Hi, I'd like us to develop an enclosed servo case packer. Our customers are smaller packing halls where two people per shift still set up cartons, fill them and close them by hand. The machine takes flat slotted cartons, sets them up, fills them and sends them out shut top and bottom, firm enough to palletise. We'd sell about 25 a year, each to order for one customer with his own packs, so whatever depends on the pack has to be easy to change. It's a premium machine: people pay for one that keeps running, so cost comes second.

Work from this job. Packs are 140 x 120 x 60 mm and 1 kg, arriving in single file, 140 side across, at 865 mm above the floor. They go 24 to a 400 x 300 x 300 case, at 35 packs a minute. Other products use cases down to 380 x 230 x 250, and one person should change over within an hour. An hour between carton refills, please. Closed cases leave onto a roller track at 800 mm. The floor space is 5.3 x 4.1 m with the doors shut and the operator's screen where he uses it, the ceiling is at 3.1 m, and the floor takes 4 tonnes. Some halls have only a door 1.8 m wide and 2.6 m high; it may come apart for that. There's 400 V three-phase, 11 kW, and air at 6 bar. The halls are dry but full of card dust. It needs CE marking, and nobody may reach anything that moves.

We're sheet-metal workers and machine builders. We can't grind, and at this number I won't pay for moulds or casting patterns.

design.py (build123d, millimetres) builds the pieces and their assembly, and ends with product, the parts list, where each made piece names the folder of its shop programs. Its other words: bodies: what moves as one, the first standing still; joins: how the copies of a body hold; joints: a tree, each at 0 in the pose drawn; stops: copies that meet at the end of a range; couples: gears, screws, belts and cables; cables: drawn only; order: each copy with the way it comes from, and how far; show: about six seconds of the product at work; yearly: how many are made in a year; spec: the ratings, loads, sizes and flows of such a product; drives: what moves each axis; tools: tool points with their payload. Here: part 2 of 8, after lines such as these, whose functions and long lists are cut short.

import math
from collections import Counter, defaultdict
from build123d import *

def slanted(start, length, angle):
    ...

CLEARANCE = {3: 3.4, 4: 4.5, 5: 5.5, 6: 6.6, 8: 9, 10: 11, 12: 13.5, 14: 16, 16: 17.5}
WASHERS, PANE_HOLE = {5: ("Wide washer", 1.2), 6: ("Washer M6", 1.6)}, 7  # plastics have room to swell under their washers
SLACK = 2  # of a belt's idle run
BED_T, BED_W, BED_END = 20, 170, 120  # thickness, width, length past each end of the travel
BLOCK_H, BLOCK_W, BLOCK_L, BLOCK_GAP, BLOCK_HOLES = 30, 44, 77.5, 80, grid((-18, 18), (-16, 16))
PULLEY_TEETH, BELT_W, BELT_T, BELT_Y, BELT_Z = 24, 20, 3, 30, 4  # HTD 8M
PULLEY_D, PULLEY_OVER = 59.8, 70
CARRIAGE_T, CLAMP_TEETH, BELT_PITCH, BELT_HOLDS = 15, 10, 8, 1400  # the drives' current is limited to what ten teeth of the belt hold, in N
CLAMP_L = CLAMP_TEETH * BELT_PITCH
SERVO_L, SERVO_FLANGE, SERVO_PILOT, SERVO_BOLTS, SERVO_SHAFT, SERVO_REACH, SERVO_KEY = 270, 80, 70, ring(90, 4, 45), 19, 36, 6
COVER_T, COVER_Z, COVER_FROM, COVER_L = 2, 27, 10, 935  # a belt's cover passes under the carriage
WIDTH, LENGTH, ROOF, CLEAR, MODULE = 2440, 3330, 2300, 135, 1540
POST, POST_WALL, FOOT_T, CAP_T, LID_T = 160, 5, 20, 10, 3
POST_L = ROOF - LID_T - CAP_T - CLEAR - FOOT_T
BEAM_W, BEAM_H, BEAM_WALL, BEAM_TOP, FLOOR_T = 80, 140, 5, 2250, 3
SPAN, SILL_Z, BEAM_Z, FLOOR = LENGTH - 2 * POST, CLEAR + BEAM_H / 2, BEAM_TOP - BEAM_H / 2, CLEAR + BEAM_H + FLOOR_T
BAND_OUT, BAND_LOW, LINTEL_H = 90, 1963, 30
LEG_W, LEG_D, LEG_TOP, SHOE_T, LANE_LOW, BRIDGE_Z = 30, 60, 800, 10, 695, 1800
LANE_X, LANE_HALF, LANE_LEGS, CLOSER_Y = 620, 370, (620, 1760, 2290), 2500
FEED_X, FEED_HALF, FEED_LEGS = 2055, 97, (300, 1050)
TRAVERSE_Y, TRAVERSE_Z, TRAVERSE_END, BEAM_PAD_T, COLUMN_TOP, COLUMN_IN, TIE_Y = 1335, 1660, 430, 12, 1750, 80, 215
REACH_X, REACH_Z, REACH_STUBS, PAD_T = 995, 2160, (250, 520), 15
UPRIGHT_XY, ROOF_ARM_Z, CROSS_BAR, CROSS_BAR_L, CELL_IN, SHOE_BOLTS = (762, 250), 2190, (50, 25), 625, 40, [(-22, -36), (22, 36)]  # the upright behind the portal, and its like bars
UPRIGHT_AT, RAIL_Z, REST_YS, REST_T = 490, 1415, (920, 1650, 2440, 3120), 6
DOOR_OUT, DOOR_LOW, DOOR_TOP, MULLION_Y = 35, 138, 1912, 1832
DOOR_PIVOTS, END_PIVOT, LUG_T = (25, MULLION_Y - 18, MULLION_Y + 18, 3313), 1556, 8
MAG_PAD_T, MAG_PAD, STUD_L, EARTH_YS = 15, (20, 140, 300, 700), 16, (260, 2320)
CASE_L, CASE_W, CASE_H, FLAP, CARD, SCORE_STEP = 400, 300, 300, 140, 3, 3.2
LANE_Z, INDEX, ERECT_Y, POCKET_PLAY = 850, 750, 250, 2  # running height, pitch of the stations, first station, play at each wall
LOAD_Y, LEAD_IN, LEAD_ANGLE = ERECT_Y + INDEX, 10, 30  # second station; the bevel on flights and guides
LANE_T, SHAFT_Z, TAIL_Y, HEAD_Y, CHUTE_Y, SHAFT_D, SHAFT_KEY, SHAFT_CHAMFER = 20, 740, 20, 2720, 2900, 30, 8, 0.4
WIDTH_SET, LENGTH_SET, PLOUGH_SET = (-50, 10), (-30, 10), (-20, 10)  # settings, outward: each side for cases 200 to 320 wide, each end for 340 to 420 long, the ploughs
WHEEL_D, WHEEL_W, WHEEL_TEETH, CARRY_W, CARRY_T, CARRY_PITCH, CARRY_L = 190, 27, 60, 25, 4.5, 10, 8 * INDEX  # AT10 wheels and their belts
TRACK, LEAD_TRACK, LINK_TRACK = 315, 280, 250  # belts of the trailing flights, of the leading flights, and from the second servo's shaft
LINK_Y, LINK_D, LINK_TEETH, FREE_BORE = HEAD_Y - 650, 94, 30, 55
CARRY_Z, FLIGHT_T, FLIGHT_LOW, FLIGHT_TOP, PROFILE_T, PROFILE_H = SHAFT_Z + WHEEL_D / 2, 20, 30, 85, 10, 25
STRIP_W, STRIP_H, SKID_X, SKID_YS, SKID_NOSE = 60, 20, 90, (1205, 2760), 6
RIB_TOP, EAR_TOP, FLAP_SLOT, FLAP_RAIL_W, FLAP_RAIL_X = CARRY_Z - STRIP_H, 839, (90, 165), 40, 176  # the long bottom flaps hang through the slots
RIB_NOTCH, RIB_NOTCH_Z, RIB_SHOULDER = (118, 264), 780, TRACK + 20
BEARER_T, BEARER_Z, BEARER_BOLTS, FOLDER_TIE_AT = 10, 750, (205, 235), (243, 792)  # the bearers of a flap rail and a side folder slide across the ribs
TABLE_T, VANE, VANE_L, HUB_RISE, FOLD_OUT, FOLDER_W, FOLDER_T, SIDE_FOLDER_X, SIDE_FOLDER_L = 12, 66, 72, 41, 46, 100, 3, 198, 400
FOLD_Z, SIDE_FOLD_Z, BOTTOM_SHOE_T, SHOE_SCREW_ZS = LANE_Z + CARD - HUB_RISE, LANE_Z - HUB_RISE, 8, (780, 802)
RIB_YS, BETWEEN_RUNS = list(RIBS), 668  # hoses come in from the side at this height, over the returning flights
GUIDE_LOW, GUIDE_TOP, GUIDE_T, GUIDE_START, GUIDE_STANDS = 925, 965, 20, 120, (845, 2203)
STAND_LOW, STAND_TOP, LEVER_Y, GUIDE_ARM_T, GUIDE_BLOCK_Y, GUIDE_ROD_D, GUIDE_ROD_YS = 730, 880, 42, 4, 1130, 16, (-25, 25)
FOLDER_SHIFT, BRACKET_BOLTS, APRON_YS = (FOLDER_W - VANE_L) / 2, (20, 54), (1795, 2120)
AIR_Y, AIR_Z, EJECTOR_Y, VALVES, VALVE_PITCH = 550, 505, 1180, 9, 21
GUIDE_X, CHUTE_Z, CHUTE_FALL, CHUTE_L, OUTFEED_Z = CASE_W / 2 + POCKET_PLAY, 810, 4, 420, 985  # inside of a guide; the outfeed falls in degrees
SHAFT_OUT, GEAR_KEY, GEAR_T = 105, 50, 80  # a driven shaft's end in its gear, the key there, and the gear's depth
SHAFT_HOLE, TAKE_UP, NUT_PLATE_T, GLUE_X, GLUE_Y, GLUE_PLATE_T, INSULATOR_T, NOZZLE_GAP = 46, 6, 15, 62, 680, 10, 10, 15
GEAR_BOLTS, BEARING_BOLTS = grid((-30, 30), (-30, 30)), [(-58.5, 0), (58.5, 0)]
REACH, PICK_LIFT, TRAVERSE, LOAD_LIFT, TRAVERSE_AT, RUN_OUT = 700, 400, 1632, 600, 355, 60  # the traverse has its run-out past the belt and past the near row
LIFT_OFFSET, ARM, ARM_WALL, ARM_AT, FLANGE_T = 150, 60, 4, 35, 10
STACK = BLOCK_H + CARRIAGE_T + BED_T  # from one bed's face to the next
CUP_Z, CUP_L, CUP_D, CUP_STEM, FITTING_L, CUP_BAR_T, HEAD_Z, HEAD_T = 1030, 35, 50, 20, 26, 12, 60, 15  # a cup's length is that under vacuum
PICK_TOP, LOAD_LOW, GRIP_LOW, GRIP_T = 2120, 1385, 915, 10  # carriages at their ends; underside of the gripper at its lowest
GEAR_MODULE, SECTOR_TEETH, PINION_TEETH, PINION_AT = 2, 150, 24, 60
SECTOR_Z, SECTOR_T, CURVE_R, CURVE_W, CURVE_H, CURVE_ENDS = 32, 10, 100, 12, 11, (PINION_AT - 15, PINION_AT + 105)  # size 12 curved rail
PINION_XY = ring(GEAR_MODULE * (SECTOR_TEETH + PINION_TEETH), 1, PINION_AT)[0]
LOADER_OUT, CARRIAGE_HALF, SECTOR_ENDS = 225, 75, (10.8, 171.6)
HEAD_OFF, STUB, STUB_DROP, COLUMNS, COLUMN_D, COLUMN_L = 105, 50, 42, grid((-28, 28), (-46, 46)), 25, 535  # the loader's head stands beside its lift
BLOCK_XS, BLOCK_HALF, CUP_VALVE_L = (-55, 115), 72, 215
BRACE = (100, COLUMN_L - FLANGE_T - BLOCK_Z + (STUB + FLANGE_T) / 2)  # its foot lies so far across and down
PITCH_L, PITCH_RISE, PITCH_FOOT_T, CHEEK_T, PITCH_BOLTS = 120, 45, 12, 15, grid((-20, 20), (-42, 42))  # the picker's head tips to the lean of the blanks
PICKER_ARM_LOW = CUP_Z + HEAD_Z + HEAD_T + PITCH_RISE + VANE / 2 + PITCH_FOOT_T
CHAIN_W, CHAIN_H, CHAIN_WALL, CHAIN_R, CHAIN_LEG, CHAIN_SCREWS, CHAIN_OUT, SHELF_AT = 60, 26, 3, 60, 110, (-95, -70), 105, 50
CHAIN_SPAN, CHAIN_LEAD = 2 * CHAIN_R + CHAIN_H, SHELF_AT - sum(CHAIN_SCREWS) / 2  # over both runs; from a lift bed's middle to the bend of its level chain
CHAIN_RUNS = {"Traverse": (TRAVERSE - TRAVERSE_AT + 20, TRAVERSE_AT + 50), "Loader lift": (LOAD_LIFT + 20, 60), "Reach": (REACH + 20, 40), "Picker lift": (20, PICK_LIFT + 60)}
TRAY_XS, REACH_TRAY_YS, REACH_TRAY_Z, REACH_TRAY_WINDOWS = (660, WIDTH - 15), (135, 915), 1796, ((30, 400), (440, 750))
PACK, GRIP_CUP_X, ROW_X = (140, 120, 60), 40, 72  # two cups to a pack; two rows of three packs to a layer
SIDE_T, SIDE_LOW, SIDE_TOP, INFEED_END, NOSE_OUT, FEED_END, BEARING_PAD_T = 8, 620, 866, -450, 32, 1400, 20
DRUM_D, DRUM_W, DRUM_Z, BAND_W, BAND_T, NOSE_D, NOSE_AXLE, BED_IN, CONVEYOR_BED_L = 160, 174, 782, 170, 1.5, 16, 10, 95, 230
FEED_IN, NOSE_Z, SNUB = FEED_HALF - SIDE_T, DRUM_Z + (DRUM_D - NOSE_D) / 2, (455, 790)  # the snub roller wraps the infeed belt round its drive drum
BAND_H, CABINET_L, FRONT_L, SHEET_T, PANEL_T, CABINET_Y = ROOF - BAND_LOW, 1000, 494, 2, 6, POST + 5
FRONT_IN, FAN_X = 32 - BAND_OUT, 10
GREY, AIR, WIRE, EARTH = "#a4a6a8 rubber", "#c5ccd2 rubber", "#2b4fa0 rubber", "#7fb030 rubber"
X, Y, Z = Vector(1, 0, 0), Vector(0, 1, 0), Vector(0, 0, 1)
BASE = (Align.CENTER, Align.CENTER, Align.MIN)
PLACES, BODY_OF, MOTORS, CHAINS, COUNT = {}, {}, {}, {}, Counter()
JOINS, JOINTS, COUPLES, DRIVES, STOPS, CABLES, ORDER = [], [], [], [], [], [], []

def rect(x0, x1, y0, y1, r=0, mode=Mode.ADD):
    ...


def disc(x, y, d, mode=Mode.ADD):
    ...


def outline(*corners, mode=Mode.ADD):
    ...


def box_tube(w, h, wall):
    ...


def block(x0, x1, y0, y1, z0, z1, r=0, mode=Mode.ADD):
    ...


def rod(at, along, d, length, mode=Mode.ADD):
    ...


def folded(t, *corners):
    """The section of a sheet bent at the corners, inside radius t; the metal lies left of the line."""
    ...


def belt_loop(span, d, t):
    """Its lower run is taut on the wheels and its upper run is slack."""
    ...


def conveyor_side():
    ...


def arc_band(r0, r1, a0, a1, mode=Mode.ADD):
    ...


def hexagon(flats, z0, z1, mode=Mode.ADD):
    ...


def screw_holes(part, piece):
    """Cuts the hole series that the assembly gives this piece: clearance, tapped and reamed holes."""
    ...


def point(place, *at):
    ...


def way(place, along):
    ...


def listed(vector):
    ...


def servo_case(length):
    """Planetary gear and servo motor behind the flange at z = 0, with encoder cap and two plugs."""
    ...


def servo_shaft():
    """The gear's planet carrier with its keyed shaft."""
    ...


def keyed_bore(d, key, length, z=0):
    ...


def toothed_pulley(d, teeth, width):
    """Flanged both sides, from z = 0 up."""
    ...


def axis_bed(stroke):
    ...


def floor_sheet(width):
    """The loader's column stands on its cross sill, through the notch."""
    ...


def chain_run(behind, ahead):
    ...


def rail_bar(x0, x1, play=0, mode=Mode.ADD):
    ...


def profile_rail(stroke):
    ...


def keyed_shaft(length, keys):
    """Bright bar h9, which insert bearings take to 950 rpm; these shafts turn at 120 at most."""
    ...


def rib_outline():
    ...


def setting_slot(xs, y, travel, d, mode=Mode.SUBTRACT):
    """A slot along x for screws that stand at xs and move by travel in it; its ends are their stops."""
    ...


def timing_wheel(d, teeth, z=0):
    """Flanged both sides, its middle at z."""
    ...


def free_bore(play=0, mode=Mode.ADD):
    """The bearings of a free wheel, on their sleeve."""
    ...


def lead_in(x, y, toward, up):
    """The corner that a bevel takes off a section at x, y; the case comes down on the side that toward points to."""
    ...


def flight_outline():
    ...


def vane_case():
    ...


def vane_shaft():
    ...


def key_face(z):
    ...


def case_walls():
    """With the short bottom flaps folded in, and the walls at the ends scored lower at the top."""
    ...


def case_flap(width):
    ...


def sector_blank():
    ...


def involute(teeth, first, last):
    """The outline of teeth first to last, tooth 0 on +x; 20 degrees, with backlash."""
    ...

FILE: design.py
def panel_device(w, h, depth):
    """A case with a fixing ear at the top and the bottom, and a terminal strip on its face."""
    block(-w / 2, w / 2, -h / 2 - 14, h / 2 + 14, 0, 4)
    block(-w / 2, w / 2, -h / 2, h / 2, 0, depth, 3)
    block(6 - w / 2, w / 2 - 6, 6 - h / 2, 26 - h / 2, depth, depth + 8)


def cabinet_front():
    low = SHEET_T + WASHERS[6][1]
    folded(SHEET_T, (FRONT_IN + SHEET_T, BAND_H - 41), (-BAND_OUT, BAND_H - 41), (-BAND_OUT, low), (FRONT_IN - 6, low))


def cable(d, *runs, finish=GREY):
    """Each run is a body and the corners on it, with a radius first if that isn't the usual one; from one run to the next the cable hangs free."""
    through = []
    for body, *corners in runs:
        radius = corners.pop(0) if isinstance(corners[0], int) else 4 * d
        corners = [Vector(c) for c in corners]
        legs = [b - a for a, b in zip(corners, corners[1:])]
        room = [leg.length * (0.95 if k in (0, len(legs) - 1) else 0.48) for k, leg in enumerate(legs)]
        stations = [(corners[0], legs[0])]
        for k, corner in enumerate(corners[1:-1]):
            r = min(radius, *room[k:k + 2])
            stations += [(corner - legs[k].normalized() * r, legs[k]), (corner + legs[k + 1].normalized() * r, legs[k + 1])]
        through += [[body, listed(at), listed(leg.normalized())] for at, leg in (*stations, (corners[-1], legs[-1]))]
    CABLES.append({"d": d, "finish": finish, "through": through})


def square(start, *moves):
    """Corners of a way that runs along the axes: each move is "x", "y" or "z" and the value that it goes to."""
    corners = [tuple(start)]
    for axis, value in zip(moves[::2], moves[1::2]):
        corner = tuple(value if name == axis else old for name, old in zip("xyz", corners[-1]))
        corners += [corner] * (math.dist(corner, corners[-1]) > 0.001)
    return corners


def plug(copy, at, out, lead=45):
    """The last two corners of a cable that ends in a plug."""
    end = point(PLACES[copy], *at)
    return end + way(PLACES[copy], out) * lead, end


def plugged(corners, order, ends):
    """Goes on along the axes, in that order, and into the plug."""
    return [*corners[:-1], *square(corners[-1], *[v for axis in order for v in (axis, getattr(ends[0], axis.upper()))]), ends[1]]


# ---- Pieces ----

def make_servo():
    with BuildPart() as part:
        servo_case(SERVO_L)
        screw_holes(part, "Servo")
    return part.part


def make_servo_shaft():
    with BuildPart() as part:
        servo_shaft()
        screw_holes(part, "Servo shaft")
    return part.part


def make_angle_servo():  # lies flat, and so passes the top retainer and its rods
    with BuildPart() as part:
        half = SERVO_FLANGE / 2
        block(-half, half, -half, half, -100, 0, 6)
        rod((0, 0, 0), Z, SERVO_PILOT, 3)
        with BuildSketch(Plane.YZ.offset(half)):
            rect(-half, half, -100, -20, 10)
        extrude(amount=185)
        for x in (165, 200):  # plugs
            rod((x, 4 - half, -60), -Y, 22, 24)
        rod((0, 0, 3), -Z, 40, 43, mode=Mode.SUBTRACT)
        screw_holes(part, "Angle servo")
    return part.part


def make_angle_servo_shaft():
    with BuildPart() as part:
        servo_shaft()
        screw_holes(part, "Angle servo shaft")
    return part.part


def make_rail_block():
    with BuildPart() as part:
        block(-25, 25, -BLOCK_W / 2, BLOCK_W / 2, 4.6, BLOCK_H)
        block(-BLOCK_L / 2, BLOCK_L / 2, 1 - BLOCK_W / 2, BLOCK_W / 2 - 1, 4.6, BLOCK_H - 1.5)  # end caps with wipers
        rail_bar(-BLOCK_L, BLOCK_L, 0.05, mode=Mode.SUBTRACT)
        screw_holes(part, "Rail block")
    return part.part


def make_buffer():
    with BuildPart() as part:
        with BuildSketch(Plane.XZ):
            Polygon((0, 0), (12.5, 0), (12.5, 18), (11, 20), (5.5, 20), (5.5, 12), (0, 12), align=None)
        revolve(axis=Axis.Z)
        screw_holes(part, "Buffer")
    return part.part


def make_drive_pulley():
    with BuildPart() as part:
        toothed_pulley(PULLEY_D, PULLEY_TEETH, BELT_W)
        keyed_bore(SERVO_SHAFT, SERVO_KEY, SERVO_REACH - BED_T - 2)
        rod((0, 0, 17), Z, 12, 10, mode=Mode.SUBTRACT)
        screw_holes(part, "Drive pulley")
    return part.part


def make_idler_pulley():
    with BuildPart() as part:
        with Locations((0, 0, 2)):
            toothed_pulley(PULLEY_D, PULLEY_TEETH, BELT_W)
        rod((0, 0, 0), Z, 25.1, 30, mode=Mode.SUBTRACT)
        rod((0, 0, 6), Z, 35.1, 16, mode=Mode.SUBTRACT)
    return part.part


def make_idler_sleeve():  # with the idler's bearings on it
    with BuildPart() as part:
        with BuildSketch(Plane.XZ):
            Polygon((0, 0), (12.5, 0), (12.5, 6.05), (17.5, 6.05), (17.5, 21.95), (12.5, 21.95), (12.5, 26), (8.6, 26), (8.6, 15), (0, 15), align=None)
        revolve(axis=Axis.Z)
        screw_holes(part, "Idler sleeve")
    return part.part


def make_belt_clamp():  # hangs under the carriage; the row of holes opens into its slot and takes the belt's teeth
    with BuildPart() as part:
        block(-CLAMP_L / 2, CLAMP_L / 2, -16, 9, -25, 0)
        block(-CLAMP_L, CLAMP_L, -BELT_T / 2, BELT_T / 2, -BLOCK_H, BELT_Z + BELT_W - BLOCK_H, mode=Mode.SUBTRACT)
        screw_holes(part, "Belt clamp")
    return part.part


def make_post():
    with BuildPart() as part:
        with BuildSketch():
            box_tube(POST, POST, POST_WALL)
        extrude(amount=POST_L)
        screw_holes(part, "Post")
    return part.part


def make_rear_post():
    with BuildPart() as part:
        with BuildSketch():
            box_tube(POST, POST, POST_WALL)
        extrude(amount=POST_L)
        screw_holes(part, "Rear post")
    return part.part


def make_foot_plate():
    with BuildPart() as part:
        with BuildSketch():
            RectangleRounded(POST, POST, 2 * POST_WALL)
        extrude(amount=FOOT_T)
        screw_holes(part, "Foot plate")
    return part.part


def make_post_cap():
    with BuildPart() as part:
        with BuildSketch():
            RectangleRounded(POST, POST, 2 * POST_WALL)
        extrude(amount=CAP_T)
        screw_holes(part, "Post cap")
    return part.part


def make_door_sill():
    with BuildPart() as part:
        with BuildSketch():
            box_tube(BEAM_W, BEAM_H, BEAM_WALL)
        extrude(amount=SPAN)
        screw_holes(part, "Door sill")
    return part.part


def make_cabinet_beam():
    with BuildPart() as part:
        with BuildSketch():
            box_tube(BEAM_W, BEAM_H, BEAM_WALL)
        extrude(amount=SPAN)
        screw_holes(part, "Cabinet beam")
    return part.part


def make_joint_beam():
    with BuildPart() as part:
        with BuildSketch():
            box_tube(BEAM_W, BEAM_H, BEAM_WALL)
        extrude(amount=SPAN)
        screw_holes(part, "Joint beam")
    return part.part


def make_long_end_beam():
    with BuildPart() as part:
        with BuildSketch():
            box_tube(BEAM_W, BEAM_H, BEAM_WALL)
        extrude(amount=MODULE - 2 * POST)
    return part.part


def make_short_end_beam():
    with BuildPart() as part:
        with BuildSketch():
            box_tube(BEAM_W, BEAM_H, BEAM_WALL)
        extrude(amount=WIDTH - MODULE - 2 * POST)
        screw_holes(part, "Short end beam")
    return part.part


def make_long_cross_sill():
    with BuildPart() as part:
        with BuildSketch():
            box_tube(BEAM_W, BEAM_H, BEAM_WALL)
        extrude(amount=MODULE - 2 * BEAM_W)
    return part.part


def make_short_cross_sill():
    with BuildPart() as part:
        with BuildSketch():
            box_tube(BEAM_W, BEAM_H, BEAM_WALL)
        extrude(amount=WIDTH - MODULE - 2 * BEAM_W)
        screw_holes(part, "Short cross sill")
    return part.part


def make_roof_beam():
    with BuildPart() as part:
        with BuildSketch():
            box_tube(BEAM_W, BEAM_H, BEAM_WALL)
        extrude(amount=MODULE - POST - BEAM_W)
    return part.part


def make_lane_floor():
    with BuildPart() as part:
        with BuildSketch():
            floor_sheet(MODULE - 2 * BEAM_W)
        extrude(amount=FLOOR_T)
        screw_holes(part, "Lane floor")
    return part.part


def make_feed_floor():
    with BuildPart() as part:
        with BuildSketch():
            floor_sheet(WIDTH - MODULE - 2 * BEAM_W)
        extrude(amount=FLOOR_T)
        screw_holes(part, "Feed floor")
    return part.part


def make_mullion():  # behind the two middle hinge tubes
    with BuildPart() as part:
        with BuildSketch():
            box_tube(BEAM_W - 20, BEAM_W, 4)
        extrude(amount=BAND_LOW - LINTEL_H - CLEAR - BEAM_H)
        screw_holes(part, "Mullion")
    return part.part


def make_side_rail():
    with BuildPart() as part:
        with BuildSketch():
            box_tube(BEAM_W / 2, BEAM_W, 4)
        extrude(amount=UPRIGHT_AT - BEAM_W / 2 - POST)
        screw_holes(part, "Side rail")
    return part.part


def make_rail_plate():  # stiffens the joint of side rail and upright
    with BuildPart() as part:
        with BuildSketch():
            rect(-160, BEAM_W / 2 - 4, 4 - BEAM_W / 2, BEAM_W / 2 - 4, 3)
        extrude(amount=6)
        screw_holes(part, "Rail plate")
    return part.part


def make_door_rest():  # catches a shut leaf if it sags
    with BuildPart() as part:
        with BuildSketch():
            rect(-DOOR_OUT - 5, 50, -35, 35, 6)
        extrude(amount=REST_T)
        screw_holes(part, "Door rest")
    return part.part


def make_melter_pad():
    with BuildPart() as part:
        with BuildSketch():
            RectangleRounded(40, 560, 6)
        extrude(amount=SHOE_T)
        screw_holes(part, "Melter pad")
    return part.part


def make_lintel():
    with BuildPart() as part:
        with BuildSketch():
            box_tube(BEAM_W, LINTEL_H, 3)
        extrude(amount=SPAN)
    return part.part


def make_lane_leg():
    with BuildPart() as part:
        with BuildSketch():
            Rectangle(LEG_W, LEG_D)
        extrude(amount=LEG_TOP - FLOOR - SHOE_T)
        screw_holes(part, "Lane leg")
    return part.part


def make_leg_shoe():
    with BuildPart() as part:
        with BuildSketch():
            RectangleRounded(100, 100, 6)
        extrude(amount=SHOE_T)
        screw_holes(part, "Leg shoe")
    return part.part


def make_closer_post():
    with BuildPart() as part:
        with BuildSketch():
            Rectangle(LEG_W, LEG_D)
        extrude(amount=BRIDGE_Z - LANE_LOW)
        screw_holes(part, "Closer post")
    return part.part


def make_closer_bridge():
    with BuildPart() as part:
        with BuildSketch():
            rect(-LANE_HALF - LEG_W - 10, LANE_HALF + LEG_W + 10, -300, 40, 10)
            rect(-150, 150, -150, -10, 20, mode=Mode.SUBTRACT)
        extrude(amount=15)
        screw_holes(part, "Closer bridge")
    return part.part


def make_loader_column():
    with BuildPart() as part:
        with BuildSketch():
            box_tube(BEAM_H, BEAM_W, BEAM_WALL)
        extrude(amount=COLUMN_TOP - CLEAR - BEAM_H)
        screw_holes(part, "Loader column")
    return part.part


def make_picker_stub():
    with BuildPart() as part:
        with BuildSketch():
            box_tube(BEAM_W, BEAM_W, BEAM_WALL)
        extrude(amount=MODULE - BEAM_W - REACH_X - BED_T - PAD_T)
        screw_holes(part, "Picker stub")
    return part.part


def make_picker_pad():
    with BuildPart() as part:
        with BuildSketch():
            rect(-60, 60, -88, 88, 6)
        extrude(amount=PAD_T)
        screw_holes(part, "Picker pad")
    return part.part


def make_tie_rod():
    with BuildPart() as part:
        with BuildSketch():
            Circle(15)
            Circle(12, mode=Mode.SUBTRACT)
        extrude(amount=MODULE - BEAM_W)
    return part.part


def make_arm_pad():  # carries the screen arm above the top beam
    with BuildPart() as part:
        with BuildSketch():
            rect(-40, 60, -75, 75)
        extrude(amount=ROOF - BEAM_TOP)
        screw_holes(part, "Arm pad")
    return part.part


def make_long_lug():
    with BuildPart() as part:
        with BuildSketch():
            SlotCenterPoint((28, 0), (0, 0), 34)
        extrude(amount=LUG_T)
        screw_holes(part, "Long lug")
    return part.part


def make_short_lug():
    with BuildPart() as part:
        with BuildSketch():
            Circle(17)
            rect(0, DOOR_OUT, -17, 17)
        extrude(amount=LUG_T)
        screw_holes(part, "Short lug")
    return part.part


def make_hinge_bush():
    with BuildPart() as part:
        with BuildSketch(Plane.XZ):
            Polygon((6.03, 1), (10, 1), (10, 0), (7.03, 0), (7.03, -LUG_T), (6.03, -LUG_T), align=None)
        revolve(axis=Axis.Z)
    return part.part


def make_magazine_pad():
    with BuildPart() as part:
        with BuildSketch():
            rect(*MAG_PAD, 6)
        extrude(amount=MAG_PAD_T)
        screw_holes(part, "Magazine pad")
    return part.part


def make_earth_stud():
    with BuildPart() as part:
        rod((0, 0, 0), Z, 6, STUD_L)
        rod((0, 0, 0), Z, 18, 4)
        hexagon(10, 4, 9)
    return part.part


def make_nut_m12():
    with BuildPart() as part:
        hexagon(18, 0, 10.8)
        rod((0, 0, 10.8), Z, 16.5, 3.6)
        rod((0, 0, 0), Z, 12, 15, mode=Mode.SUBTRACT)
    return part.part


def make_foot_base():
    with BuildPart() as part:
        with BuildSketch(Plane.XZ):
            Polygon((0, 0), (40, 0), (40, 6), (18, 24), (0, 24), align=None)
        revolve(axis=Axis.Z)
    return part.part


def make_foot_stem():
    with BuildPart() as part:
        rod((0, 0, 24), Z, 20, 166)
        hexagon(30, 28, 48)
    return part.part


def make_lock_nut():
    with BuildPart() as part:
        hexagon(30, 0, 18)
        rod((0, 0, 0), Z, 20, 18, mode=Mode.SUBTRACT)
    return part.part


def make_lane_beam():
    with BuildPart() as part:
        with BuildSketch():
            rect(-80, CHUTE_Y + 200, LANE_LOW, LEG_TOP, 6)
            disc(TAIL_Y, SHAFT_Z, SHAFT_HOLE, mode=Mode.SUBTRACT)
            disc(HEAD_Y, SHAFT_Z, SHAFT_HOLE, mode=Mode.SUBTRACT)
            disc(LINK_Y, SHAFT_Z, SHAFT_HOLE, mode=Mode.SUBTRACT)
            with Locations(*[(TAIL_Y + y, SHAFT_Z) for y, _ in BEARING_BOLTS]):
                SlotCenterToCenter(2 * TAKE_UP, CLEARANCE[14], mode=Mode.SUBTRACT)
        extrude(amount=LANE_T)
        screw_holes(part, "Lane beam")
    return part.part


def make_nut_plate():  # behind a tail bearing, which slides in slots to tension the belt
    with BuildPart() as part:
        with BuildSketch():
            RectangleRounded(150, 76, 12)
            Circle(SHAFT_HOLE / 2, mode=Mode.SUBTRACT)
        extrude(amount=NUT_PLATE_T)
        screw_holes(part, "Nut plate")
    return part.part


def make_tension_block():
    with BuildPart() as part:
        with BuildSketch():
            RectangleRounded(20, 60, 3)
        extrude(amount=NUT_PLATE_T)
        screw_holes(part, "Tension block")
    return part.part


def make_nut_m6():
    with BuildPart() as part:
        hexagon(10, 0, 5.2)
        rod((0, 0, 0), Z, 6, 5.2, mode=Mode.SUBTRACT)
    return part.part


def make_outfeed_plate():  # slopes, so that a closed case rolls out through the light curtain by itself
    with BuildPart() as part:
        with BuildSketch(Plane.XZ):
            folded(3, *[(s * (LANE_HALF - LANE_T), z) for s, z in ((1, -95), (1, 0), (-1, 0), (-1, -95))])
        extrude(amount=-CHUTE_L)
        screw_holes(part, "Outfeed plate")
    return part.part


def make_wheel_rail():
    with BuildPart() as part:
        block(-15, 15, 0, CHUTE_L, 0, 26)
        with Locations((0, CHUTE_L / 2, 22)):
            with GridLocations(1, 35, 1, 12):
                Cylinder(14, 24, rotation=(0, 90, 0))
        screw_holes(part, "Wheel rail")
    return part.part


def make_lane_rib():
    with BuildPart() as part:
        with BuildSketch():
            rib_outline()
            for s in (-1, 1):
                rect(s * 30, s * 90, 745, 785, 15, mode=Mode.SUBTRACT)
        extrude(amount=LANE_T)
        screw_holes(part, "Lane rib")
    return part.part


def make_slotted_rib():
    with BuildPart() as part:
        with BuildSketch():
            rib_outline()
            rect(-RIB_SHOULDER, RIB_SHOULDER, 660, 730)
            for s in (-1, 1):
                rect(s * FLAP_SLOT[0], s * FLAP_SLOT[1], LANE_Z - FLAP - 15, LANE_Z + 20, 10, mode=Mode.SUBTRACT)
        extrude(amount=LANE_T)
        screw_holes(part, "Slotted rib")
    return part.part


def make_strip_post():
    with BuildPart() as part:
        with BuildSketch():
            rect(FLAP_SLOT[1], RIB_SHOULDER, LANE_LOW, RIB_NOTCH_Z)
            rect(RIB_NOTCH[1], RIB_SHOULDER, LANE_LOW, RIB_TOP)
        extrude(amount=LANE_T / 2, both=True)
        screw_holes(part, "Strip post")
    return part.part


def make_rail_bearer():
    with BuildPart() as part:
        with BuildSketch():
            rect(FLAP_RAIL_X - 16, 305, 728, 805, 4)
            rect(FLAP_RAIL_X - 16, SIDE_FOLDER_X + VANE / 2, 780, EAR_TOP)
            setting_slot(BEARER_BOLTS, BEARER_Z, [-v for v in WIDTH_SET], 8)
        extrude(amount=BEARER_T / 2, both=True)
        screw_holes(part, "Rail bearer")
    return part.part


def make_folder_tie():
    with BuildPart() as part:
        with BuildSketch():
            Rectangle(20, 20)
        extrude(amount=SIDE_FOLDER_L + VANE_L + 1)
        screw_holes(part, "Folder tie")
    return part.part


def make_flap_rail():  # keeps a long bottom flap hanging straight
    with BuildPart() as part:
        with BuildSketch():
            Rectangle(FLAP_RAIL_W, 6)
        extrude(amount=RIB_YS[1] + LANE_T / 2 + BEARER_T - 60)
        screw_holes(part, "Flap rail")
    return part.part


def make_saddle():  # carries the rear bottom flap from one end folder to the other
    with BuildPart() as part:
        top, half = LANE_Z + CARD, CASE_L / 2 - FLAP - CARD - 2 * POCKET_PLAY
        with BuildSketch():
            outline((-18, LANE_LOW), (18, LANE_LOW), (18, top - 40), (half, top - 15), (half, top), (20 - half, top), (-half, top - 8), (-half, top - 15), (-18, top - 40))
        extrude(amount=BOTTOM_SHOE_T / 2, both=True)
        screw_holes(part, "Saddle")
    return part.part


def make_bottom_shoe():  # holds both short bottom flaps up over the glue head, and lies in the seam between the long ones
    with BuildPart() as part:
        top, start, end = LANE_Z + CARD, RIB_YS[0] - 50, RIB_YS[2] - LANE_T / 2
        with BuildSketch():
            outline((start, RIB_TOP), (end, RIB_TOP), (end, top - 8), (end - 40, top - 8), (LOAD_Y + CASE_L / 2, top), (start + 25, top), (start, top - 8))
            for y, s in zip(RIB_YS, (1, -1, -1)):  # feet, against the ribs
                rect(y + s * LANE_T / 2, y + s * (LANE_T / 2 + 30), SHOE_SCREW_ZS[0] - 10, RIB_TOP)
        extrude(amount=BOTTOM_SHOE_T / 2, both=True)
        screw_holes(part, "Bottom shoe")
    return part.part


def make_wear_strip():
    with BuildPart() as part:
        with BuildSketch():
            Rectangle(STRIP_W, STRIP_H)
        extrude(amount=HEAD_Y - TAIL_Y - 220)
        screw_holes(part, "Wear strip")
    return part.part


def make_skid():
    with BuildPart() as part:
        with BuildSketch():
            Rectangle(30, STRIP_H)
        extrude(amount=SKID_YS[1] - SKID_YS[0])
        chamfer(part.edges().filter_by(Axis.X).group_by(Axis.Z)[0].sort_by(Axis.Y)[0], SKID_NOSE)
        screw_holes(part, "Skid")
    return part.part


def make_skid_bar():  # carries a skid under the full case and the press
    with BuildPart() as part:
        with BuildSketch():
            Rectangle(30, LANE_Z - CARRY_Z)
        extrude(amount=SKID_YS[1] - SKID_YS[0])
        screw_holes(part, "Skid bar")
    return part.part

def make_glue_plate():
    with BuildPart() as part:
        with BuildSketch():
            RectangleRounded(2 * LANE_HALF, 140, 6)
            with GridLocations(2 * GLUE_X, 1, 2, 1):
                Circle(20, mode=Mode.SUBTRACT)  # air all round the hot stems
        extrude(amount=GLUE_PLATE_T)
        screw_holes(part, "Glue plate")
    return part.part


def make_bottom_glue_head():
    with BuildPart() as part:
        reach = LANE_Z + CARD - NOZZLE_GAP - (LANE_LOW - GLUE_PLATE_T - INSULATOR_T)
        block(-GLUE_X - 25, GLUE_X + 25, -25, 25, -40, 0, 4)
        with GridLocations(2 * GLUE_X, 1, 2, 1):
            Cylinder(11, reach - 10, align=BASE)
            Cylinder(3, reach, align=BASE)
        screw_holes(part, "Bottom glue head")
    return part.part


def make_gun_insulator():  # keeps a glue head's heat out of the aluminium that carries it
    with BuildPart() as part:
        with BuildSketch():
            Rectangle(44, INSULATOR_T)
        extrude(amount=50)
        screw_holes(part, "Gun insulator")
    return part.part


def make_head_shaft():
    with BuildPart() as part:
        keyed_shaft(2 * LANE_HALF + SHAFT_OUT + 45, (GEAR_KEY, *[LANE_HALF + SHAFT_OUT + x for x in (-TRACK, -LINK_TRACK, LINK_TRACK, TRACK)]))  # it also serves as the link shaft and the tail shaft
    return part.part


def make_key():
    with BuildPart() as part:
        extrude(key_face(0), amount=7, dir=X)
    return part.part


def make_transport_wheel():
    with BuildPart() as part:
        timing_wheel(WHEEL_D, WHEEL_TEETH)
        with PolarLocations(55, 6, 30):
            Cylinder(18, 2 * WHEEL_W, mode=Mode.SUBTRACT)
        rod((-40, 0, 0), -X, 10, 60, mode=Mode.SUBTRACT)  # the way to its set screw
        keyed_bore(SHAFT_D, SHAFT_KEY, 60, -30)
        screw_holes(part, "Transport wheel")
    return part.part


def make_link_pulley():
    with BuildPart() as part:
        timing_wheel(LINK_D, LINK_TEETH)
        rod((-40, 0, 0), -X, 10, 20, mode=Mode.SUBTRACT)
        keyed_bore(SHAFT_D, SHAFT_KEY, 60, -30)
        screw_holes(part, "Link pulley")
    return part.part


def make_link_belt():
    with BuildPart() as part:
        with BuildSketch():
            belt_loop(HEAD_Y - LINK_Y, LINK_D, CARRY_T)
        extrude(amount=CARRY_W / 2, both=True)
    return part.part


def make_double_wheel():
    with BuildPart() as part:
        timing_wheel(WHEEL_D, WHEEL_TEETH)
        timing_wheel(LINK_D, LINK_TEETH, LEAD_TRACK - LINK_TRACK)
        free_bore(0.05, Mode.SUBTRACT)
    return part.part


def make_double_wheel_sleeve():
    with BuildPart() as part:
        free_bore()
        rod((0, 0, -15), Z, SHAFT_D, 80, mode=Mode.SUBTRACT)
        screw_holes(part, "Double wheel sleeve")
    return part.part


def make_transport_belt():
    with BuildPart() as part:
        with BuildSketch(), Locations(((HEAD_Y - TAIL_Y) / 2, 0)):
            SlotCenterToCenter(HEAD_Y - TAIL_Y, WHEEL_D + 2 * CARRY_T)
            with Locations((0, SLACK / 2)):
                SlotCenterToCenter(HEAD_Y - TAIL_Y, WHEEL_D + SLACK, mode=Mode.SUBTRACT)
        extrude(amount=CARRY_W)
    return part.part


def make_belt_profile():  # welded to the belt's back
    with BuildPart() as part:
        block(-CARRY_W / 2, CARRY_W / 2, -PROFILE_T / 2, PROFILE_T / 2, CARRY_T, CARRY_T + PROFILE_H)
        screw_holes(part, "Belt profile")
    return part.part


def make_flight():
    with BuildPart() as part:
        with BuildSketch():
            flight_outline()
        extrude(amount=FLIGHT_T)
        with BuildSketch(Plane.ZY):
            outline(*lead_in(0, FLIGHT_TOP, -1, 1))
        extrude(amount=TRACK, both=True, mode=Mode.SUBTRACT)
        screw_holes(part, "Flight")
    return part.part


def make_bearing_housing():
    with BuildPart() as part:
        with BuildSketch():
            Circle(40)
            with Locations(*BEARING_BOLTS):
                Circle(15.5)
            outline((-65, -14), (-17, -36), (17, -36), (65, -14), (65, 14), (17, 36), (-17, 36), (-65, 14))
        extrude(amount=14)
        rod((0, 0, 0), Z, 76, 31)
        rod((0, 0, 0), Z, 39.8, 31, mode=Mode.SUBTRACT)
        rod((0, 0, 8.5), Z, 62, 19, mode=Mode.SUBTRACT)
        screw_holes(part, "Bearing housing")
    return part.part


def make_bearing_ring():
    with BuildPart() as part:
        with BuildSketch(Plane.XZ):
            Polygon((15, 2.1), (19.85, 2.1), (19.85, 8.55), (30.95, 8.55), (30.95, 27.45), (19.85, 27.45), (19.85, 40.2), (15, 40.2), align=None)
        revolve(axis=Axis.Z)
        screw_holes(part, "Bearing ring")
    return part.part


def make_bevel_gear():
    with BuildPart() as part:
        rod((0, 0, 0), -Z, 84, GEAR_T - 10)
        rod((0, 0, 0), -Z, 58, GEAR_T + 8)
        for x, y in GEAR_BOLTS:
            rod((x, y, 0), -Z, 20, GEAR_T - 10)
        with BuildSketch(Plane.XY.offset(2 - GEAR_T)):  # ribs from the hub to the rim
            for turn in (22, 68, 112, 158):
                Rectangle(80, 5, rotation=turn)
        extrude(amount=10)
        rod((0, 0, -GEAR_T / 2), -Y, 52, 46)
        for down, side, r in ((45, 56, 8), (80, GEAR_T - 2, 10), (90, GEAR_T - 2, 10)):  # the motor's adapter
            with BuildSketch(Plane.XZ.offset(down)):
                rect(-side / 2, side / 2, -(GEAR_T + side) / 2, (side - GEAR_T) / 2, r)
        loft(ruled=True)
        rod((0, 0, 0), -Z, 45.1, GEAR_T + 8, mode=Mode.SUBTRACT)
        screw_holes(part, "Bevel gear")
    return part.part


def make_bevel_motor():
    with BuildPart() as part:
        for down, length, side, corner in ((90, 16, 78, 6), (106, 104, 74, 14), (210, 56, 78, 10), (266, 14, 74, 12)):  # flange, stator, brake, encoder cap
            with BuildSketch(Plane.XZ.offset(down)) as section:
                rect(-side / 2, side / 2, -(GEAR_T + side) / 2, (side - GEAR_T) / 2)
                chamfer(section.vertices(), corner)
            extrude(amount=length)
        block(-62, -30, -138, -108, -56, -24, 4)  # angled plug
        rod((-50, -138, -GEAR_T / 2), -Y, 22, 22)
    return part.part


def make_bevel_hollow_shaft():
    with BuildPart() as part:
        with BuildSketch(Plane.XZ):
            Polygon((0, -1), (22.5, -1), (22.5, -GEAR_T - 8.1), (28, -GEAR_T - 8.1), (28, 1 - SHAFT_OUT), (0, 1 - SHAFT_OUT), align=None)
        revolve(axis=Axis.Z)
        keyed_bore(SHAFT_D, SHAFT_KEY, SHAFT_OUT + 5, -SHAFT_OUT)
        screw_holes(part, "Bevel hollow shaft")
    return part.part


def make_folder_table():
    with BuildPart() as part:
        with BuildSketch():
            rect(-LANE_HALF, LANE_HALF, -120, 298, 6)
            rect(-130, 130, -290, 0, 6)
            for s, near in ((-1, 138), (1, 138 + LENGTH_SET[0])):  # the end folders swing through
                rect(s * (FOLDER_SHIFT - FOLDER_W - 5), s * (FOLDER_SHIFT + 5), s * near, s * 246, 6, mode=Mode.SUBTRACT)
        extrude(amount=TABLE_T)
        screw_holes(part, "Folder table")
    return part.part


def make_folder_bracket():
    with BuildPart() as part:
        with BuildSketch():
            folded(4, (-VANE / 2 - 4, VANE / 2), (-VANE / 2 - 4, LANE_LOW - FOLD_Z), (46, LANE_LOW - FOLD_Z))
        extrude(amount=VANE_L - 2)
        with BuildSketch(Plane.XZ.offset(FOLD_Z - LANE_LOW)):
            for z in BRACKET_BOLTS:
                setting_slot((-8 - LENGTH_SET[0],), VANE_L - z, LENGTH_SET, 6, Mode.ADD)
            setting_slot((-8 - LENGTH_SET[0],), VANE_L - sum(BRACKET_BOLTS) / 2, LENGTH_SET, 10, Mode.ADD)  # for the hose
        extrude(amount=-4, mode=Mode.SUBTRACT)
        screw_holes(part, "Folder bracket")
    return part.part


def make_vane_actuator():
    with BuildPart() as part:
        vane_case()
        screw_holes(part, "Vane actuator")
    return part.part


def make_vane_shaft():
    with BuildPart() as part:
        vane_shaft()
    return part.part


def make_twin_vane_actuator():
    with BuildPart() as part:
        vane_case()
        screw_holes(part, "Twin vane actuator")
    return part.part


def make_twin_vane_shaft():
    with BuildPart() as part:
        vane_shaft()
    return part.part


def make_folder_hub():
    with BuildPart() as part:
        with BuildSketch():
            rect(-12.5, 12.5, -12, HUB_RISE - FOLDER_T)
        extrude(amount=FOLDER_W)
        screw_holes(part, "Folder hub")
    return part.part


def make_folder_plate():  # folds a short bottom flap; the other one slides up its lip
    with BuildPart() as part:
        with BuildSketch(Plane.XZ):
            folded(FOLDER_T, (-12, 0), (126, 0), slanted((126, 0), 24, 15))
        extrude(amount=-FOLDER_W)
    return part.part


def make_side_folder_hub():
    with BuildPart() as part:
        with BuildSketch():
            rect(-12.5, 12.5, -12, HUB_RISE - FOLDER_T)
        extrude(amount=SIDE_FOLDER_L)
        screw_holes(part, "Side folder hub")
    return part.part


def make_side_folder_plate():  # folds a long bottom flap, and backs its glue line while the loader presses
    with BuildPart() as part:
        with BuildSketch():
            rect(-12, SIDE_FOLDER_X - GLUE_X + 6, 0, SIDE_FOLDER_L, 6)
        extrude(amount=FOLDER_T)
    return part.part


def make_lane_guide():
    with BuildPart() as part:
        with BuildSketch():
            Rectangle(GUIDE_T, GUIDE_TOP - GUIDE_LOW)
            outline(*lead_in(GUIDE_T / 2, (GUIDE_LOW - GUIDE_TOP) / 2, 1, -1), mode=Mode.SUBTRACT)
        extrude(amount=HEAD_Y - GUIDE_START)
        screw_holes(part, "Lane guide")
    return part.part


def make_guide_stand():
    with BuildPart() as part:
        with BuildSketch():
            rect(-55, 55, 0, STAND_TOP - STAND_LOW, 3)
        extrude(amount=LANE_T)
        screw_holes(part, "Guide stand")
    return part.part


def make_guide_arm():
    with BuildPart() as part:
        with BuildSketch(Plane.XZ):
            folded(GUIDE_ARM_T, (-68, 0), (45, 0), (45, GUIDE_TOP - STAND_TOP), (LANE_HALF + LANE_T / 2 - GUIDE_X - LEAD_IN + 3, GUIDE_TOP - STAND_TOP))
        extrude(amount=58, both=True)
        with BuildSketch():
            for y in (-LEVER_Y, LEVER_Y):
                setting_slot((0,), y, WIDTH_SET, 8, Mode.ADD)
        extrude(amount=GUIDE_ARM_T, mode=Mode.SUBTRACT)
        screw_holes(part, "Guide arm")
    return part.part


def make_guide_block():
    with BuildPart() as part:
        with BuildSketch():
            rect(-50, 50, 95, GUIDE_TOP + 5 - STAND_LOW, 4)
            rect(-32, 32, 0, 100, 3)
        extrude(amount=LANE_T)
        screw_holes(part, "Guide block")
    return part.part


def make_guide_rod():
    with BuildPart() as part:
        rod((0, 0, 0), Z, GUIDE_ROD_D, LANE_HALF + LANE_T - GUIDE_X - GUIDE_T - WIDTH_SET[0])
        screw_holes(part, "Guide rod")
    return part.part


def make_lane_apron():
    with BuildPart() as part:
        with BuildSketch():
            folded(3, (LANE_T, 3), (-8, 3), (-8, 82), slanted((-8, 82), 68, 130))
        extrude(amount=APRON_YS[1] - APRON_YS[0])
        screw_holes(part, "Lane apron")
    return part.part


def make_clamp_lever():
    with BuildPart() as part:
        rod((0, 0, 0), -Z, 8, 20)
        rod((0, 0, 0), Z, 17, 30)
        with BuildSketch(Plane.XZ.offset(-5)):
            outline((0, 18), (62, 34), (66, 43), (58, 45), (0, 30))
        extrude(amount=10)
    return part.part


def make_photocell():
    with BuildPart() as part:
        block(-22, 22, -12, 12, 0, 16, 3)  # its window faces the holder
        rod((0, 0, 0), Z, 12, 1, mode=Mode.SUBTRACT)
        screw_holes(part, "Photocell")
    return part.part


def make_air_unit():
    with BuildPart() as part:
        block(-140, 140, -45, 45, 0, 4)
        with GridLocations(62, 1, 4, 1):
            Box(58, 70, 70, align=BASE)
        block(-120, -58, -135, -35, 6, 74, 4)  # dump valve, and its silencer
        rod((-89, -135, 38), -Y, 44, 36)
        for x, low in ((-22, 140), (93, 120)):  # filter bowls and their drains
            rod((x, -35, 38), -Y, 48, low - 35)
            rod((x, -low, 38), -Y, 16, 16)
        rod((31, 35, 38), Y, 50, 85)  # regulator knob
        rod((31, 0, 70), Z, 42, 14)  # gauge
        block(-122, -2, 35, 75, 10, 66, 3)  # valve coils and pressure switch
        block(-46, -2, 70, 125, 14, 62, 4)
        screw_holes(part, "Air unit")
    return part.part


def make_air_bracket():
    with BuildPart() as part:
        with BuildSketch():
            rect(-150, 150, -50, 50, 6)
            rect(LANE_LEGS[0] - AIR_Y - LEG_D / 2, LANE_LEGS[0] - AIR_Y + LEG_D / 2, -78, 78, 6)
        extrude(amount=6)
        screw_holes(part, "Air bracket")
    return part.part


def make_valve_island():
    with BuildPart() as part:
        block(-115, 115, -50, 50, 0, 4)
        block(-99, 99, -50, 56, 0, 35)
        block(-99, 99, -50, 8, 0, 66, 3)  # cover over the coils
        with GridLocations(VALVE_PITCH, 1, VALVES, 1):
            Box(16, 92, 60, align=BASE)
        with Locations((0, -56, 18), (0, -56, 46)):
            with GridLocations(VALVE_PITCH, 1, VALVES, 1):
                Cylinder(6, 12, rotation=(90, 0, 0))
        screw_holes(part, "Valve island")
    return part.part


def make_valve_plate():
    with BuildPart() as part:
        with BuildSketch():
            rect(-724, 30, -110, 212, 6)
        extrude(amount=6)
        screw_holes(part, "Valve plate")
    return part.part


def make_ejector():
    with BuildPart() as part:
        block(-75, 75, -14, 14, 0, 4)
        block(-55, 20, -14, 14, 0, 36)
        block(10, 55, -45, 45, 0, 30)
        block(14, 44, -50, 50, 30, 52, 3)  # valve and vacuum switch
        rod((-55, 0, 24), -X, 14, 5)
        block(-58, -25, 14, 40, 8, 32, 3)  # silencer
        screw_holes(part, "Ejector")
    return part.part


def make_opened_case():
    with BuildPart() as part:
        case_walls()
    return part.part


def make_spread_case():
    with BuildPart() as part:
        case_walls()
        for s in (-1, 1):  # the long bottom flaps, glued shut
            block(*sorted((s * CASE_W / 2, s * (CASE_W / 2 - CARD - FLAP))), -CASE_L / 2, CASE_L / 2, 0, CARD)
    return part.part


def make_long_flap():
    with BuildPart() as part:
        case_flap(CASE_L)
    return part.part


def make_end_flap():
    with BuildPart() as part:
        case_flap(CASE_W)
    return part.part


def make_reach_bed():
    with BuildPart() as part:
        with BuildSketch():
            axis_bed(REACH)
        extrude(amount=BED_T)
        screw_holes(part, "Reach bed")
    return part.part


def make_picker_lift_bed():
    with BuildPart() as part:
        with BuildSketch():
            axis_bed(PICK_LIFT)
        extrude(amount=BED_T)
        screw_holes(part, "Picker lift bed")
    return part.part


def make_traverse_bed():
    with BuildPart() as part:
        with BuildSketch():
            axis_bed(TRAVERSE)
        extrude(amount=BED_T)
        screw_holes(part, "Traverse bed")
    return part.part


def make_loader_lift_bed():
    with BuildPart() as part:
        with BuildSketch():
            axis_bed(LOAD_LIFT)
        extrude(amount=BED_T)
        screw_holes(part, "Loader lift bed")
    return part.part


def make_axis_cover():
    with BuildPart() as part:
        with BuildSketch(Plane.YZ):
            folded(COVER_T, (COVER_FROM, COVER_Z), (BED_W / 2, COVER_Z), (BED_W / 2, 2 - BED_T))
        extrude(amount=COVER_L)
        screw_holes(part, "Axis cover")
    return part.part


def make_reach_rail():
    with BuildPart() as part:
        profile_rail(REACH)
        screw_holes(part, "Reach rail")
    return part.part


def make_picker_lift_rail():
    with BuildPart() as part:
        profile_rail(PICK_LIFT)
        screw_holes(part, "Picker lift rail")
    return part.part


def make_traverse_rail():
    with BuildPart() as part:
        profile_rail(TRAVERSE)
        screw_holes(part, "Traverse rail")
    return part.part


def make_loader_lift_rail():
    with BuildPart() as part:
        profile_rail(LOAD_LIFT)
        screw_holes(part, "Loader lift rail")
    return part.part


def make_reach_belt():
    with BuildPart() as part:
        with BuildSketch():
            belt_loop(REACH + 2 * PULLEY_OVER, PULLEY_D, BELT_T)
        extrude(amount=BELT_W)
    return part.part


def make_picker_lift_belt():
    with BuildPart() as part:
        with BuildSketch():
            belt_loop(PICK_LIFT + 2 * PULLEY_OVER, PULLEY_D, BELT_T)
        extrude(amount=BELT_W)
    return part.part


def make_traverse_belt():
    with BuildPart() as part:
        with BuildSketch():
            belt_loop(TRAVERSE + 2 * PULLEY_OVER, PULLEY_D, BELT_T)
        extrude(amount=BELT_W)
    return part.part


def make_loader_lift_belt():
    with BuildPart() as part:
        with BuildSketch():
            belt_loop(LOAD_LIFT + 2 * PULLEY_OVER, PULLEY_D, BELT_T)
        extrude(amount=BELT_W)
    return part.part


def make_cross_carriage():  # carries a lift bed beside its blocks
    with BuildPart() as part:
        with BuildSketch():
            rect(-LIFT_OFFSET - 90, 75, -75, 75, 8)
            rect(-LIFT_OFFSET - 50, -LIFT_OFFSET + 50, -40, 40, 12, mode=Mode.SUBTRACT)
        extrude(amount=CARRIAGE_T)
        screw_holes(part, "Cross carriage")
    return part.part


def make_lift_carriage():
    with BuildPart() as part:
        with BuildSketch():
            RectangleRounded(2 * CARRIAGE_HALF, 2 * CARRIAGE_HALF, 8)
        extrude(amount=CARRIAGE_T)
        screw_holes(part, "Lift carriage")
    return part.part


def make_picker_arm():
    with BuildPart() as part:
        with BuildSketch():
            box_tube(ARM, ARM, ARM_WALL)
        extrude(amount=PICK_TOP - PICK_LIFT + 70 - PICKER_ARM_LOW - FLANGE_T)
        screw_holes(part, "Picker arm")
    return part.part


def make_loader_stub():
    with BuildPart() as part:
        with BuildSketch():
            box_tube(STUB, STUB, 4)
        extrude(amount=LOADER_OUT - FLANGE_T + BLOCK_HALF)
    return part.part


def make_stub_pad():
    with BuildPart() as part:
        with BuildSketch():
            rect(-75, 60, -32, 32, 6)
            disc(-STUB_DROP, 0, 24, mode=Mode.SUBTRACT)
        extrude(amount=FLANGE_T)
        screw_holes(part, "Stub pad")
    return part.part


def make_column_plate():
    with BuildPart() as part:
        with BuildSketch():
            rect(*BLOCK_XS, -BLOCK_HALF, BLOCK_HALF, 2)
            for x, y in COLUMNS:
                disc(x, y, COLUMN_D + 0.3, mode=Mode.SUBTRACT)
        extrude(amount=FLANGE_T / 2, both=True)
        screw_holes(part, "Column plate")
    return part.part


def make_guide_column():
    with BuildPart() as part:
        rod((0, 0, 0), Z, COLUMN_D, COLUMN_L)
        screw_holes(part, "Guide column")
    return part.part


def make_head_brace():
    with BuildPart() as part:
        with BuildSketch():
            SlotCenterPoint((BRACE[0] / 2, -BRACE[1] / 2), (0, 0), 20)
        extrude(amount=4)
        screw_holes(part, "Head brace")
    return part.part


def make_arm_flange():
    with BuildPart() as part:
        with BuildSketch():
            rect(-88, 48, -55, 55, 8)
            Circle(20, mode=Mode.SUBTRACT)
            for y in (PITCH_BOLTS[0][1], PITCH_BOLTS[1][1]):
                setting_slot([x for x, _ in PITCH_BOLTS], y, WIDTH_SET, 8)
        extrude(amount=FLANGE_T)
        screw_holes(part, "Arm flange")
    return part.part


def make_pitch_actuator():
    with BuildPart() as part:
        block(-VANE / 2, VANE / 2, -VANE / 2, VANE / 2 + 6, -PITCH_L / 2, PITCH_L / 2, 6)
        block(-52, 52, VANE / 2, VANE / 2 + PITCH_FOOT_T, -PITCH_L / 2, PITCH_L / 2)
        rod((0, 0, -PITCH_L / 2), Z, 20.1, PITCH_L, mode=Mode.SUBTRACT)
        screw_holes(part, "Pitch actuator")
    return part.part


def make_pitch_shaft():
    with BuildPart() as part:
        rod((0, 0, -PITCH_L / 2 - 1), Z, 20, PITCH_L + 2)
        for z in (-PITCH_L / 2 - 1 - CHEEK_T, PITCH_L / 2 + 1):
            rod((0, 0, z), Z, 12, CHEEK_T)
            block(5, 7, -7, 7, z, z + CHEEK_T, mode=Mode.SUBTRACT)
    return part.part


def make_pitch_cheek():
    with BuildPart() as part:
        with BuildSketch():
            outline((-28, -PITCH_RISE), (28, -PITCH_RISE), (28, -25), (16, -10), (16, 16), (-16, 16), (-16, -10), (-28, -25))
        extrude(amount=CHEEK_T / 2, both=True)
        screw_holes(part, "Pitch cheek")
    return part.part


def make_picker_head():  # about the corner crease of the case
    with BuildPart() as part:
        with BuildSketch():
            outline((-250, CUP_L), (-170, CUP_L), (-100, 55), (90, 55), (165, 130), (165, 295), (5, 295), (5, 196), (-250, 85))
            disc(*PINION_XY, SERVO_PILOT + 0.4, mode=Mode.SUBTRACT)
        extrude(amount=HEAD_T)
        screw_holes(part, "Picker head")
    return part.part


def make_sector():  # it runs on a curved rail, and swings the arm about the crease with no shaft in the way
    with BuildPart() as part:
        with BuildSketch():
            sector_blank()
            outline(*involute(SECTOR_TEETH, 4, 72), (0, 0), mode=Mode.INTERSECT)
        extrude(amount=SECTOR_T)
        screw_holes(part, "Sector")
    return part.part


def make_opening_arm():
    with BuildPart() as part:
        with BuildSketch():
            rect(85, 350, 30, 68, 6)
        extrude(amount=SECTOR_T)
        screw_holes(part, "Opening arm")
    return part.part


def make_curved_rail():
    with BuildPart() as part:
        with BuildSketch():
            arc_band(CURVE_R - CURVE_W / 2, CURVE_R + CURVE_W / 2, *CURVE_ENDS)
        extrude(amount=CURVE_H)
        screw_holes(part, "Curved rail")
    return part.part


def make_curved_rail_block():
    with BuildPart() as part:
        with BuildSketch(Plane.XY.offset(3)):
            arc_band(CURVE_R - 19.5, CURVE_R + 19.5, -12.5, 12.5)
        extrude(amount=HEAD_Z - SECTOR_Z - SECTOR_T - 3)
        with BuildSketch():
            arc_band(CURVE_R - CURVE_W / 2 - 0.05, CURVE_R + CURVE_W / 2 + 0.05, -20, 20)
        extrude(amount=CURVE_H + 0.05, mode=Mode.SUBTRACT)
        screw_holes(part, "Curved rail block")
    return part.part


def make_pinion():
    with BuildPart() as part:
        with BuildSketch():
            outline(*involute(PINION_TEETH, 0, PINION_TEETH - 1))
        extrude(amount=22)
        keyed_bore(SERVO_SHAFT, SERVO_KEY, 14)
        screw_holes(part, "Pinion")
    return part.part


def make_fixed_cup_bar():
    with BuildPart() as part:
        with BuildSketch():
            rect(-250, -45, -25, 25, 6)
            rect(-250, -180, 0, HEAD_Z)
        extrude(amount=CUP_BAR_T)
        screw_holes(part, "Fixed cup bar")
    return part.part


def make_swinging_cup_bar():
    with BuildPart() as part:
        with BuildSketch():
            rect(110, 350, -22, SECTOR_Z - SECTOR_T, 6)
        extrude(amount=CUP_BAR_T)
        screw_holes(part, "Swinging cup bar")
    return part.part


def make_suction_cup():
    with BuildPart() as part:
        r = CUP_D / 2
        with BuildSketch(Plane.XZ):
            Polygon((2, -CUP_STEM), (5, -CUP_STEM), (5, 0), (11, 0), (11, 10), (r - 3, 15), (14, 19), (r - 3, 24), (15, 28), (r, CUP_L - 1), (r, CUP_L), (r - 3, CUP_L), (2, CUP_L - 5), align=None)
        revolve(axis=Axis.Z)
    return part.part


def make_cup_fitting():
    with BuildPart() as part:
        hexagon(14, 0, 15)
        rod((0, 0, 0), Z, 12, FITTING_L)
        rod((0, 0, 0), Z, 10, 12, mode=Mode.SUBTRACT)
        rod((0, 0, 0), Z, 4, FITTING_L, mode=Mode.SUBTRACT)
    return part.part


def make_cup_valve():
    with BuildPart() as part:
        hexagon(22, 0, 14)
        with BuildSketch(Plane.XZ):
            Polygon((0, 14), (12, 14), (12, 60), (16, 60), (16, 72), (14, 72), (14, 132), (16, 132), (16, 146), (11, 146), (11, 198), (6, 198), (6, CUP_VALVE_L), (0, CUP_VALVE_L), align=None)
        revolve(axis=Axis.Z)
        rod((0, 0, 0), Z, 10, 12, mode=Mode.SUBTRACT)
        rod((0, 0, 0), Z, 4, CUP_VALVE_L, mode=Mode.SUBTRACT)
    return part.part


def make_traverse_beam():
    with BuildPart() as part:
        with BuildSketch():
            box_tube(BEAM_W, 180, 6)
        extrude(amount=WIDTH - BEAM_W - TRAVERSE_END)
        screw_holes(part, "Traverse beam")
    return part.part


def make_beam_pad():
    with BuildPart() as part:
        with BuildSketch():
            RectangleRounded(BEAM_H, BEAM_H, 6)
        extrude(amount=BEAM_PAD_T)
        screw_holes(part, "Beam pad")
    return part.part


def make_cross_bar():
    with BuildPart() as part:
        with BuildSketch():
            box_tube(*CROSS_BAR, 3)
        extrude(amount=CROSS_BAR_L)
        screw_holes(part, "Cross bar")
    return part.part


def make_chain_tray():
    with BuildPart() as part:
        with BuildSketch():
            rect(0, 70, 0, 25)
            rect(3, 67, 3, 25, mode=Mode.SUBTRACT)
        extrude(amount=TRAY_XS[1] - TRAY_XS[0])
        screw_holes(part, "Chain tray")
    return part.part


def make_chain_bracket():  # carries the fixed end of a lift's energy chain
    with BuildPart() as part:
        back = BLOCK_H + BED_T + CARRIAGE_T / 2 + 4
        with BuildSketch():
            folded(4, (CHAIN_SPAN + 15, back), (-4, back), (-4, -CHAIN_W / 2))
        extrude(amount=25, both=True)
        screw_holes(part, "Chain bracket")
    return part.part


def make_chain_shelf():  # takes the moving end of a level energy chain along
    with BuildPart() as part:
        with BuildSketch():
            folded(4, (0, 40), (0, 0), (CHAIN_OUT + CHAIN_W / 2, 0))
        extrude(amount=32, both=True)
        screw_holes(part, "Chain shelf")
    return part.part


def make_reach_tray():  # carries the picker's level energy chain
    with BuildPart() as part:
        web, top = REACH_X - STACK + BED_T + CHAIN_OUT + CHAIN_W / 2 + 5, REACH_Z - BEAM_W / 2
        with BuildSketch(Plane.XZ):
            folded(4, (web + 45, top), (web, top), (web, REACH_TRAY_Z), (web - CHAIN_W - 10, REACH_TRAY_Z))
        extrude(amount=REACH_TRAY_YS[0] - REACH_TRAY_YS[1])
        with BuildSketch(Plane.YZ.offset(web)):
            for y0, y1 in REACH_TRAY_WINDOWS:
                rect(y0, y1, REACH_TRAY_Z + 30, top - 30, 12)
        extrude(amount=10, both=True, mode=Mode.SUBTRACT)
        screw_holes(part, "Reach tray")
    return part.part


def make_chain_bend():
    with BuildPart() as part:
        for wall, mode in ((0, Mode.ADD), (CHAIN_WALL, Mode.SUBTRACT)):
            with BuildSketch():
                disc(0, CHAIN_SPAN / 2, CHAIN_SPAN - 2 * wall)
                disc(0, CHAIN_SPAN / 2, CHAIN_SPAN - 2 * (CHAIN_H - wall), mode=Mode.SUBTRACT)
                rect(-CHAIN_SPAN, 0, -1, CHAIN_SPAN + 1, mode=Mode.SUBTRACT)
                rect(-CHAIN_LEG, 0, CHAIN_SPAN - CHAIN_H + wall, CHAIN_SPAN - wall)
            extrude(amount=CHAIN_W / 2 - wall, both=True, mode=mode)
        block(-CHAIN_SPAN, CHAIN_SPAN, -1, CHAIN_H + 0.5, -CHAIN_W, CHAIN_W, mode=Mode.SUBTRACT)
        screw_holes(part, "Chain bend")
    return part.part


def make_traverse_chain():
    with BuildPart() as part:
        chain_run(*CHAIN_RUNS["Traverse"])
        screw_holes(part, "Traverse chain")
    return part.part


def make_loader_lift_chain():
    with BuildPart() as part:
        chain_run(*CHAIN_RUNS["Loader lift"])
        screw_holes(part, "Loader lift chain")
    return part.part


def make_reach_chain():
    with BuildPart() as part:
        chain_run(*CHAIN_RUNS["Reach"])
        screw_holes(part, "Reach chain")
    return part.part


def make_picker_lift_chain():
    with BuildPart() as part:
        chain_run(*CHAIN_RUNS["Picker lift"])
        screw_holes(part, "Picker lift chain")
    return part.part


def make_vacuum_manifold():
    with BuildPart() as part:
        block(-28, 28, -14, 14, 0, 4)
        block(-15, 15, -22, 22, 0, 34, 3)
        screw_holes(part, "Vacuum manifold")
    return part.part


def make_gripper_plate():
    with BuildPart() as part:
        with BuildSketch():
            rect(-60, 60, -170, 170, 15)
            Circle(20, mode=Mode.SUBTRACT)
        extrude(amount=GRIP_T)
        screw_holes(part, "Gripper plate")
    return part.part


def make_product_group():
    with BuildPart() as part:
        block(-PACK[0] / 2, PACK[0] / 2, -1.5 * PACK[1], 1.5 * PACK[1], 0, PACK[2], 8)
        with Locations((0, 0, 3)):
            with GridLocations(1, PACK[1], 1, 2):
                Box(PACK[0], 4, PACK[2], align=BASE, mode=Mode.SUBTRACT)
    return part.part


def make_near_conveyor_side():
    with BuildPart() as part:
        with BuildSketch():
            conveyor_side()
        extrude(amount=SIDE_T)
        screw_holes(part, "Near conveyor side")
    return part.part


def make_far_conveyor_side():
    with BuildPart() as part:
        with BuildSketch():
            conveyor_side()
        extrude(amount=SIDE_T)
        screw_holes(part, "Far conveyor side")
    return part.part


def make_bearing_pad():
    with BuildPart() as part:
        with BuildSketch():
            SlotOverall(156, 84)
            Circle(SHAFT_HOLE / 2, mode=Mode.SUBTRACT)
        extrude(amount=BEARING_PAD_T)
        screw_holes(part, "Bearing pad")
    return part.part


def make_conveyor_bed():
    with BuildPart() as part:
        with BuildSketch():
            rect(0, 2 * FEED_IN, 0, CONVEYOR_BED_L)
        extrude(amount=15)
        screw_holes(part, "Conveyor bed")
    return part.part


def make_drum_shaft():
    with BuildPart() as part:
        keyed_shaft(2 * FEED_HALF + SHAFT_OUT + BEARING_PAD_T + 45, (GEAR_KEY, SHAFT_OUT + FEED_HALF))
    return part.part


def make_drive_drum():
    with BuildPart() as part:
        rod((0, 0, -DRUM_W / 2), Z, DRUM_D, DRUM_W)
        rod((-27, 0, 0), -X, 9, DRUM_D / 2, mode=Mode.SUBTRACT)  # the way to its set screw
        keyed_bore(SHAFT_D, SHAFT_KEY, DRUM_W, -DRUM_W / 2)
        screw_holes(part, "Drive drum")
    return part.part
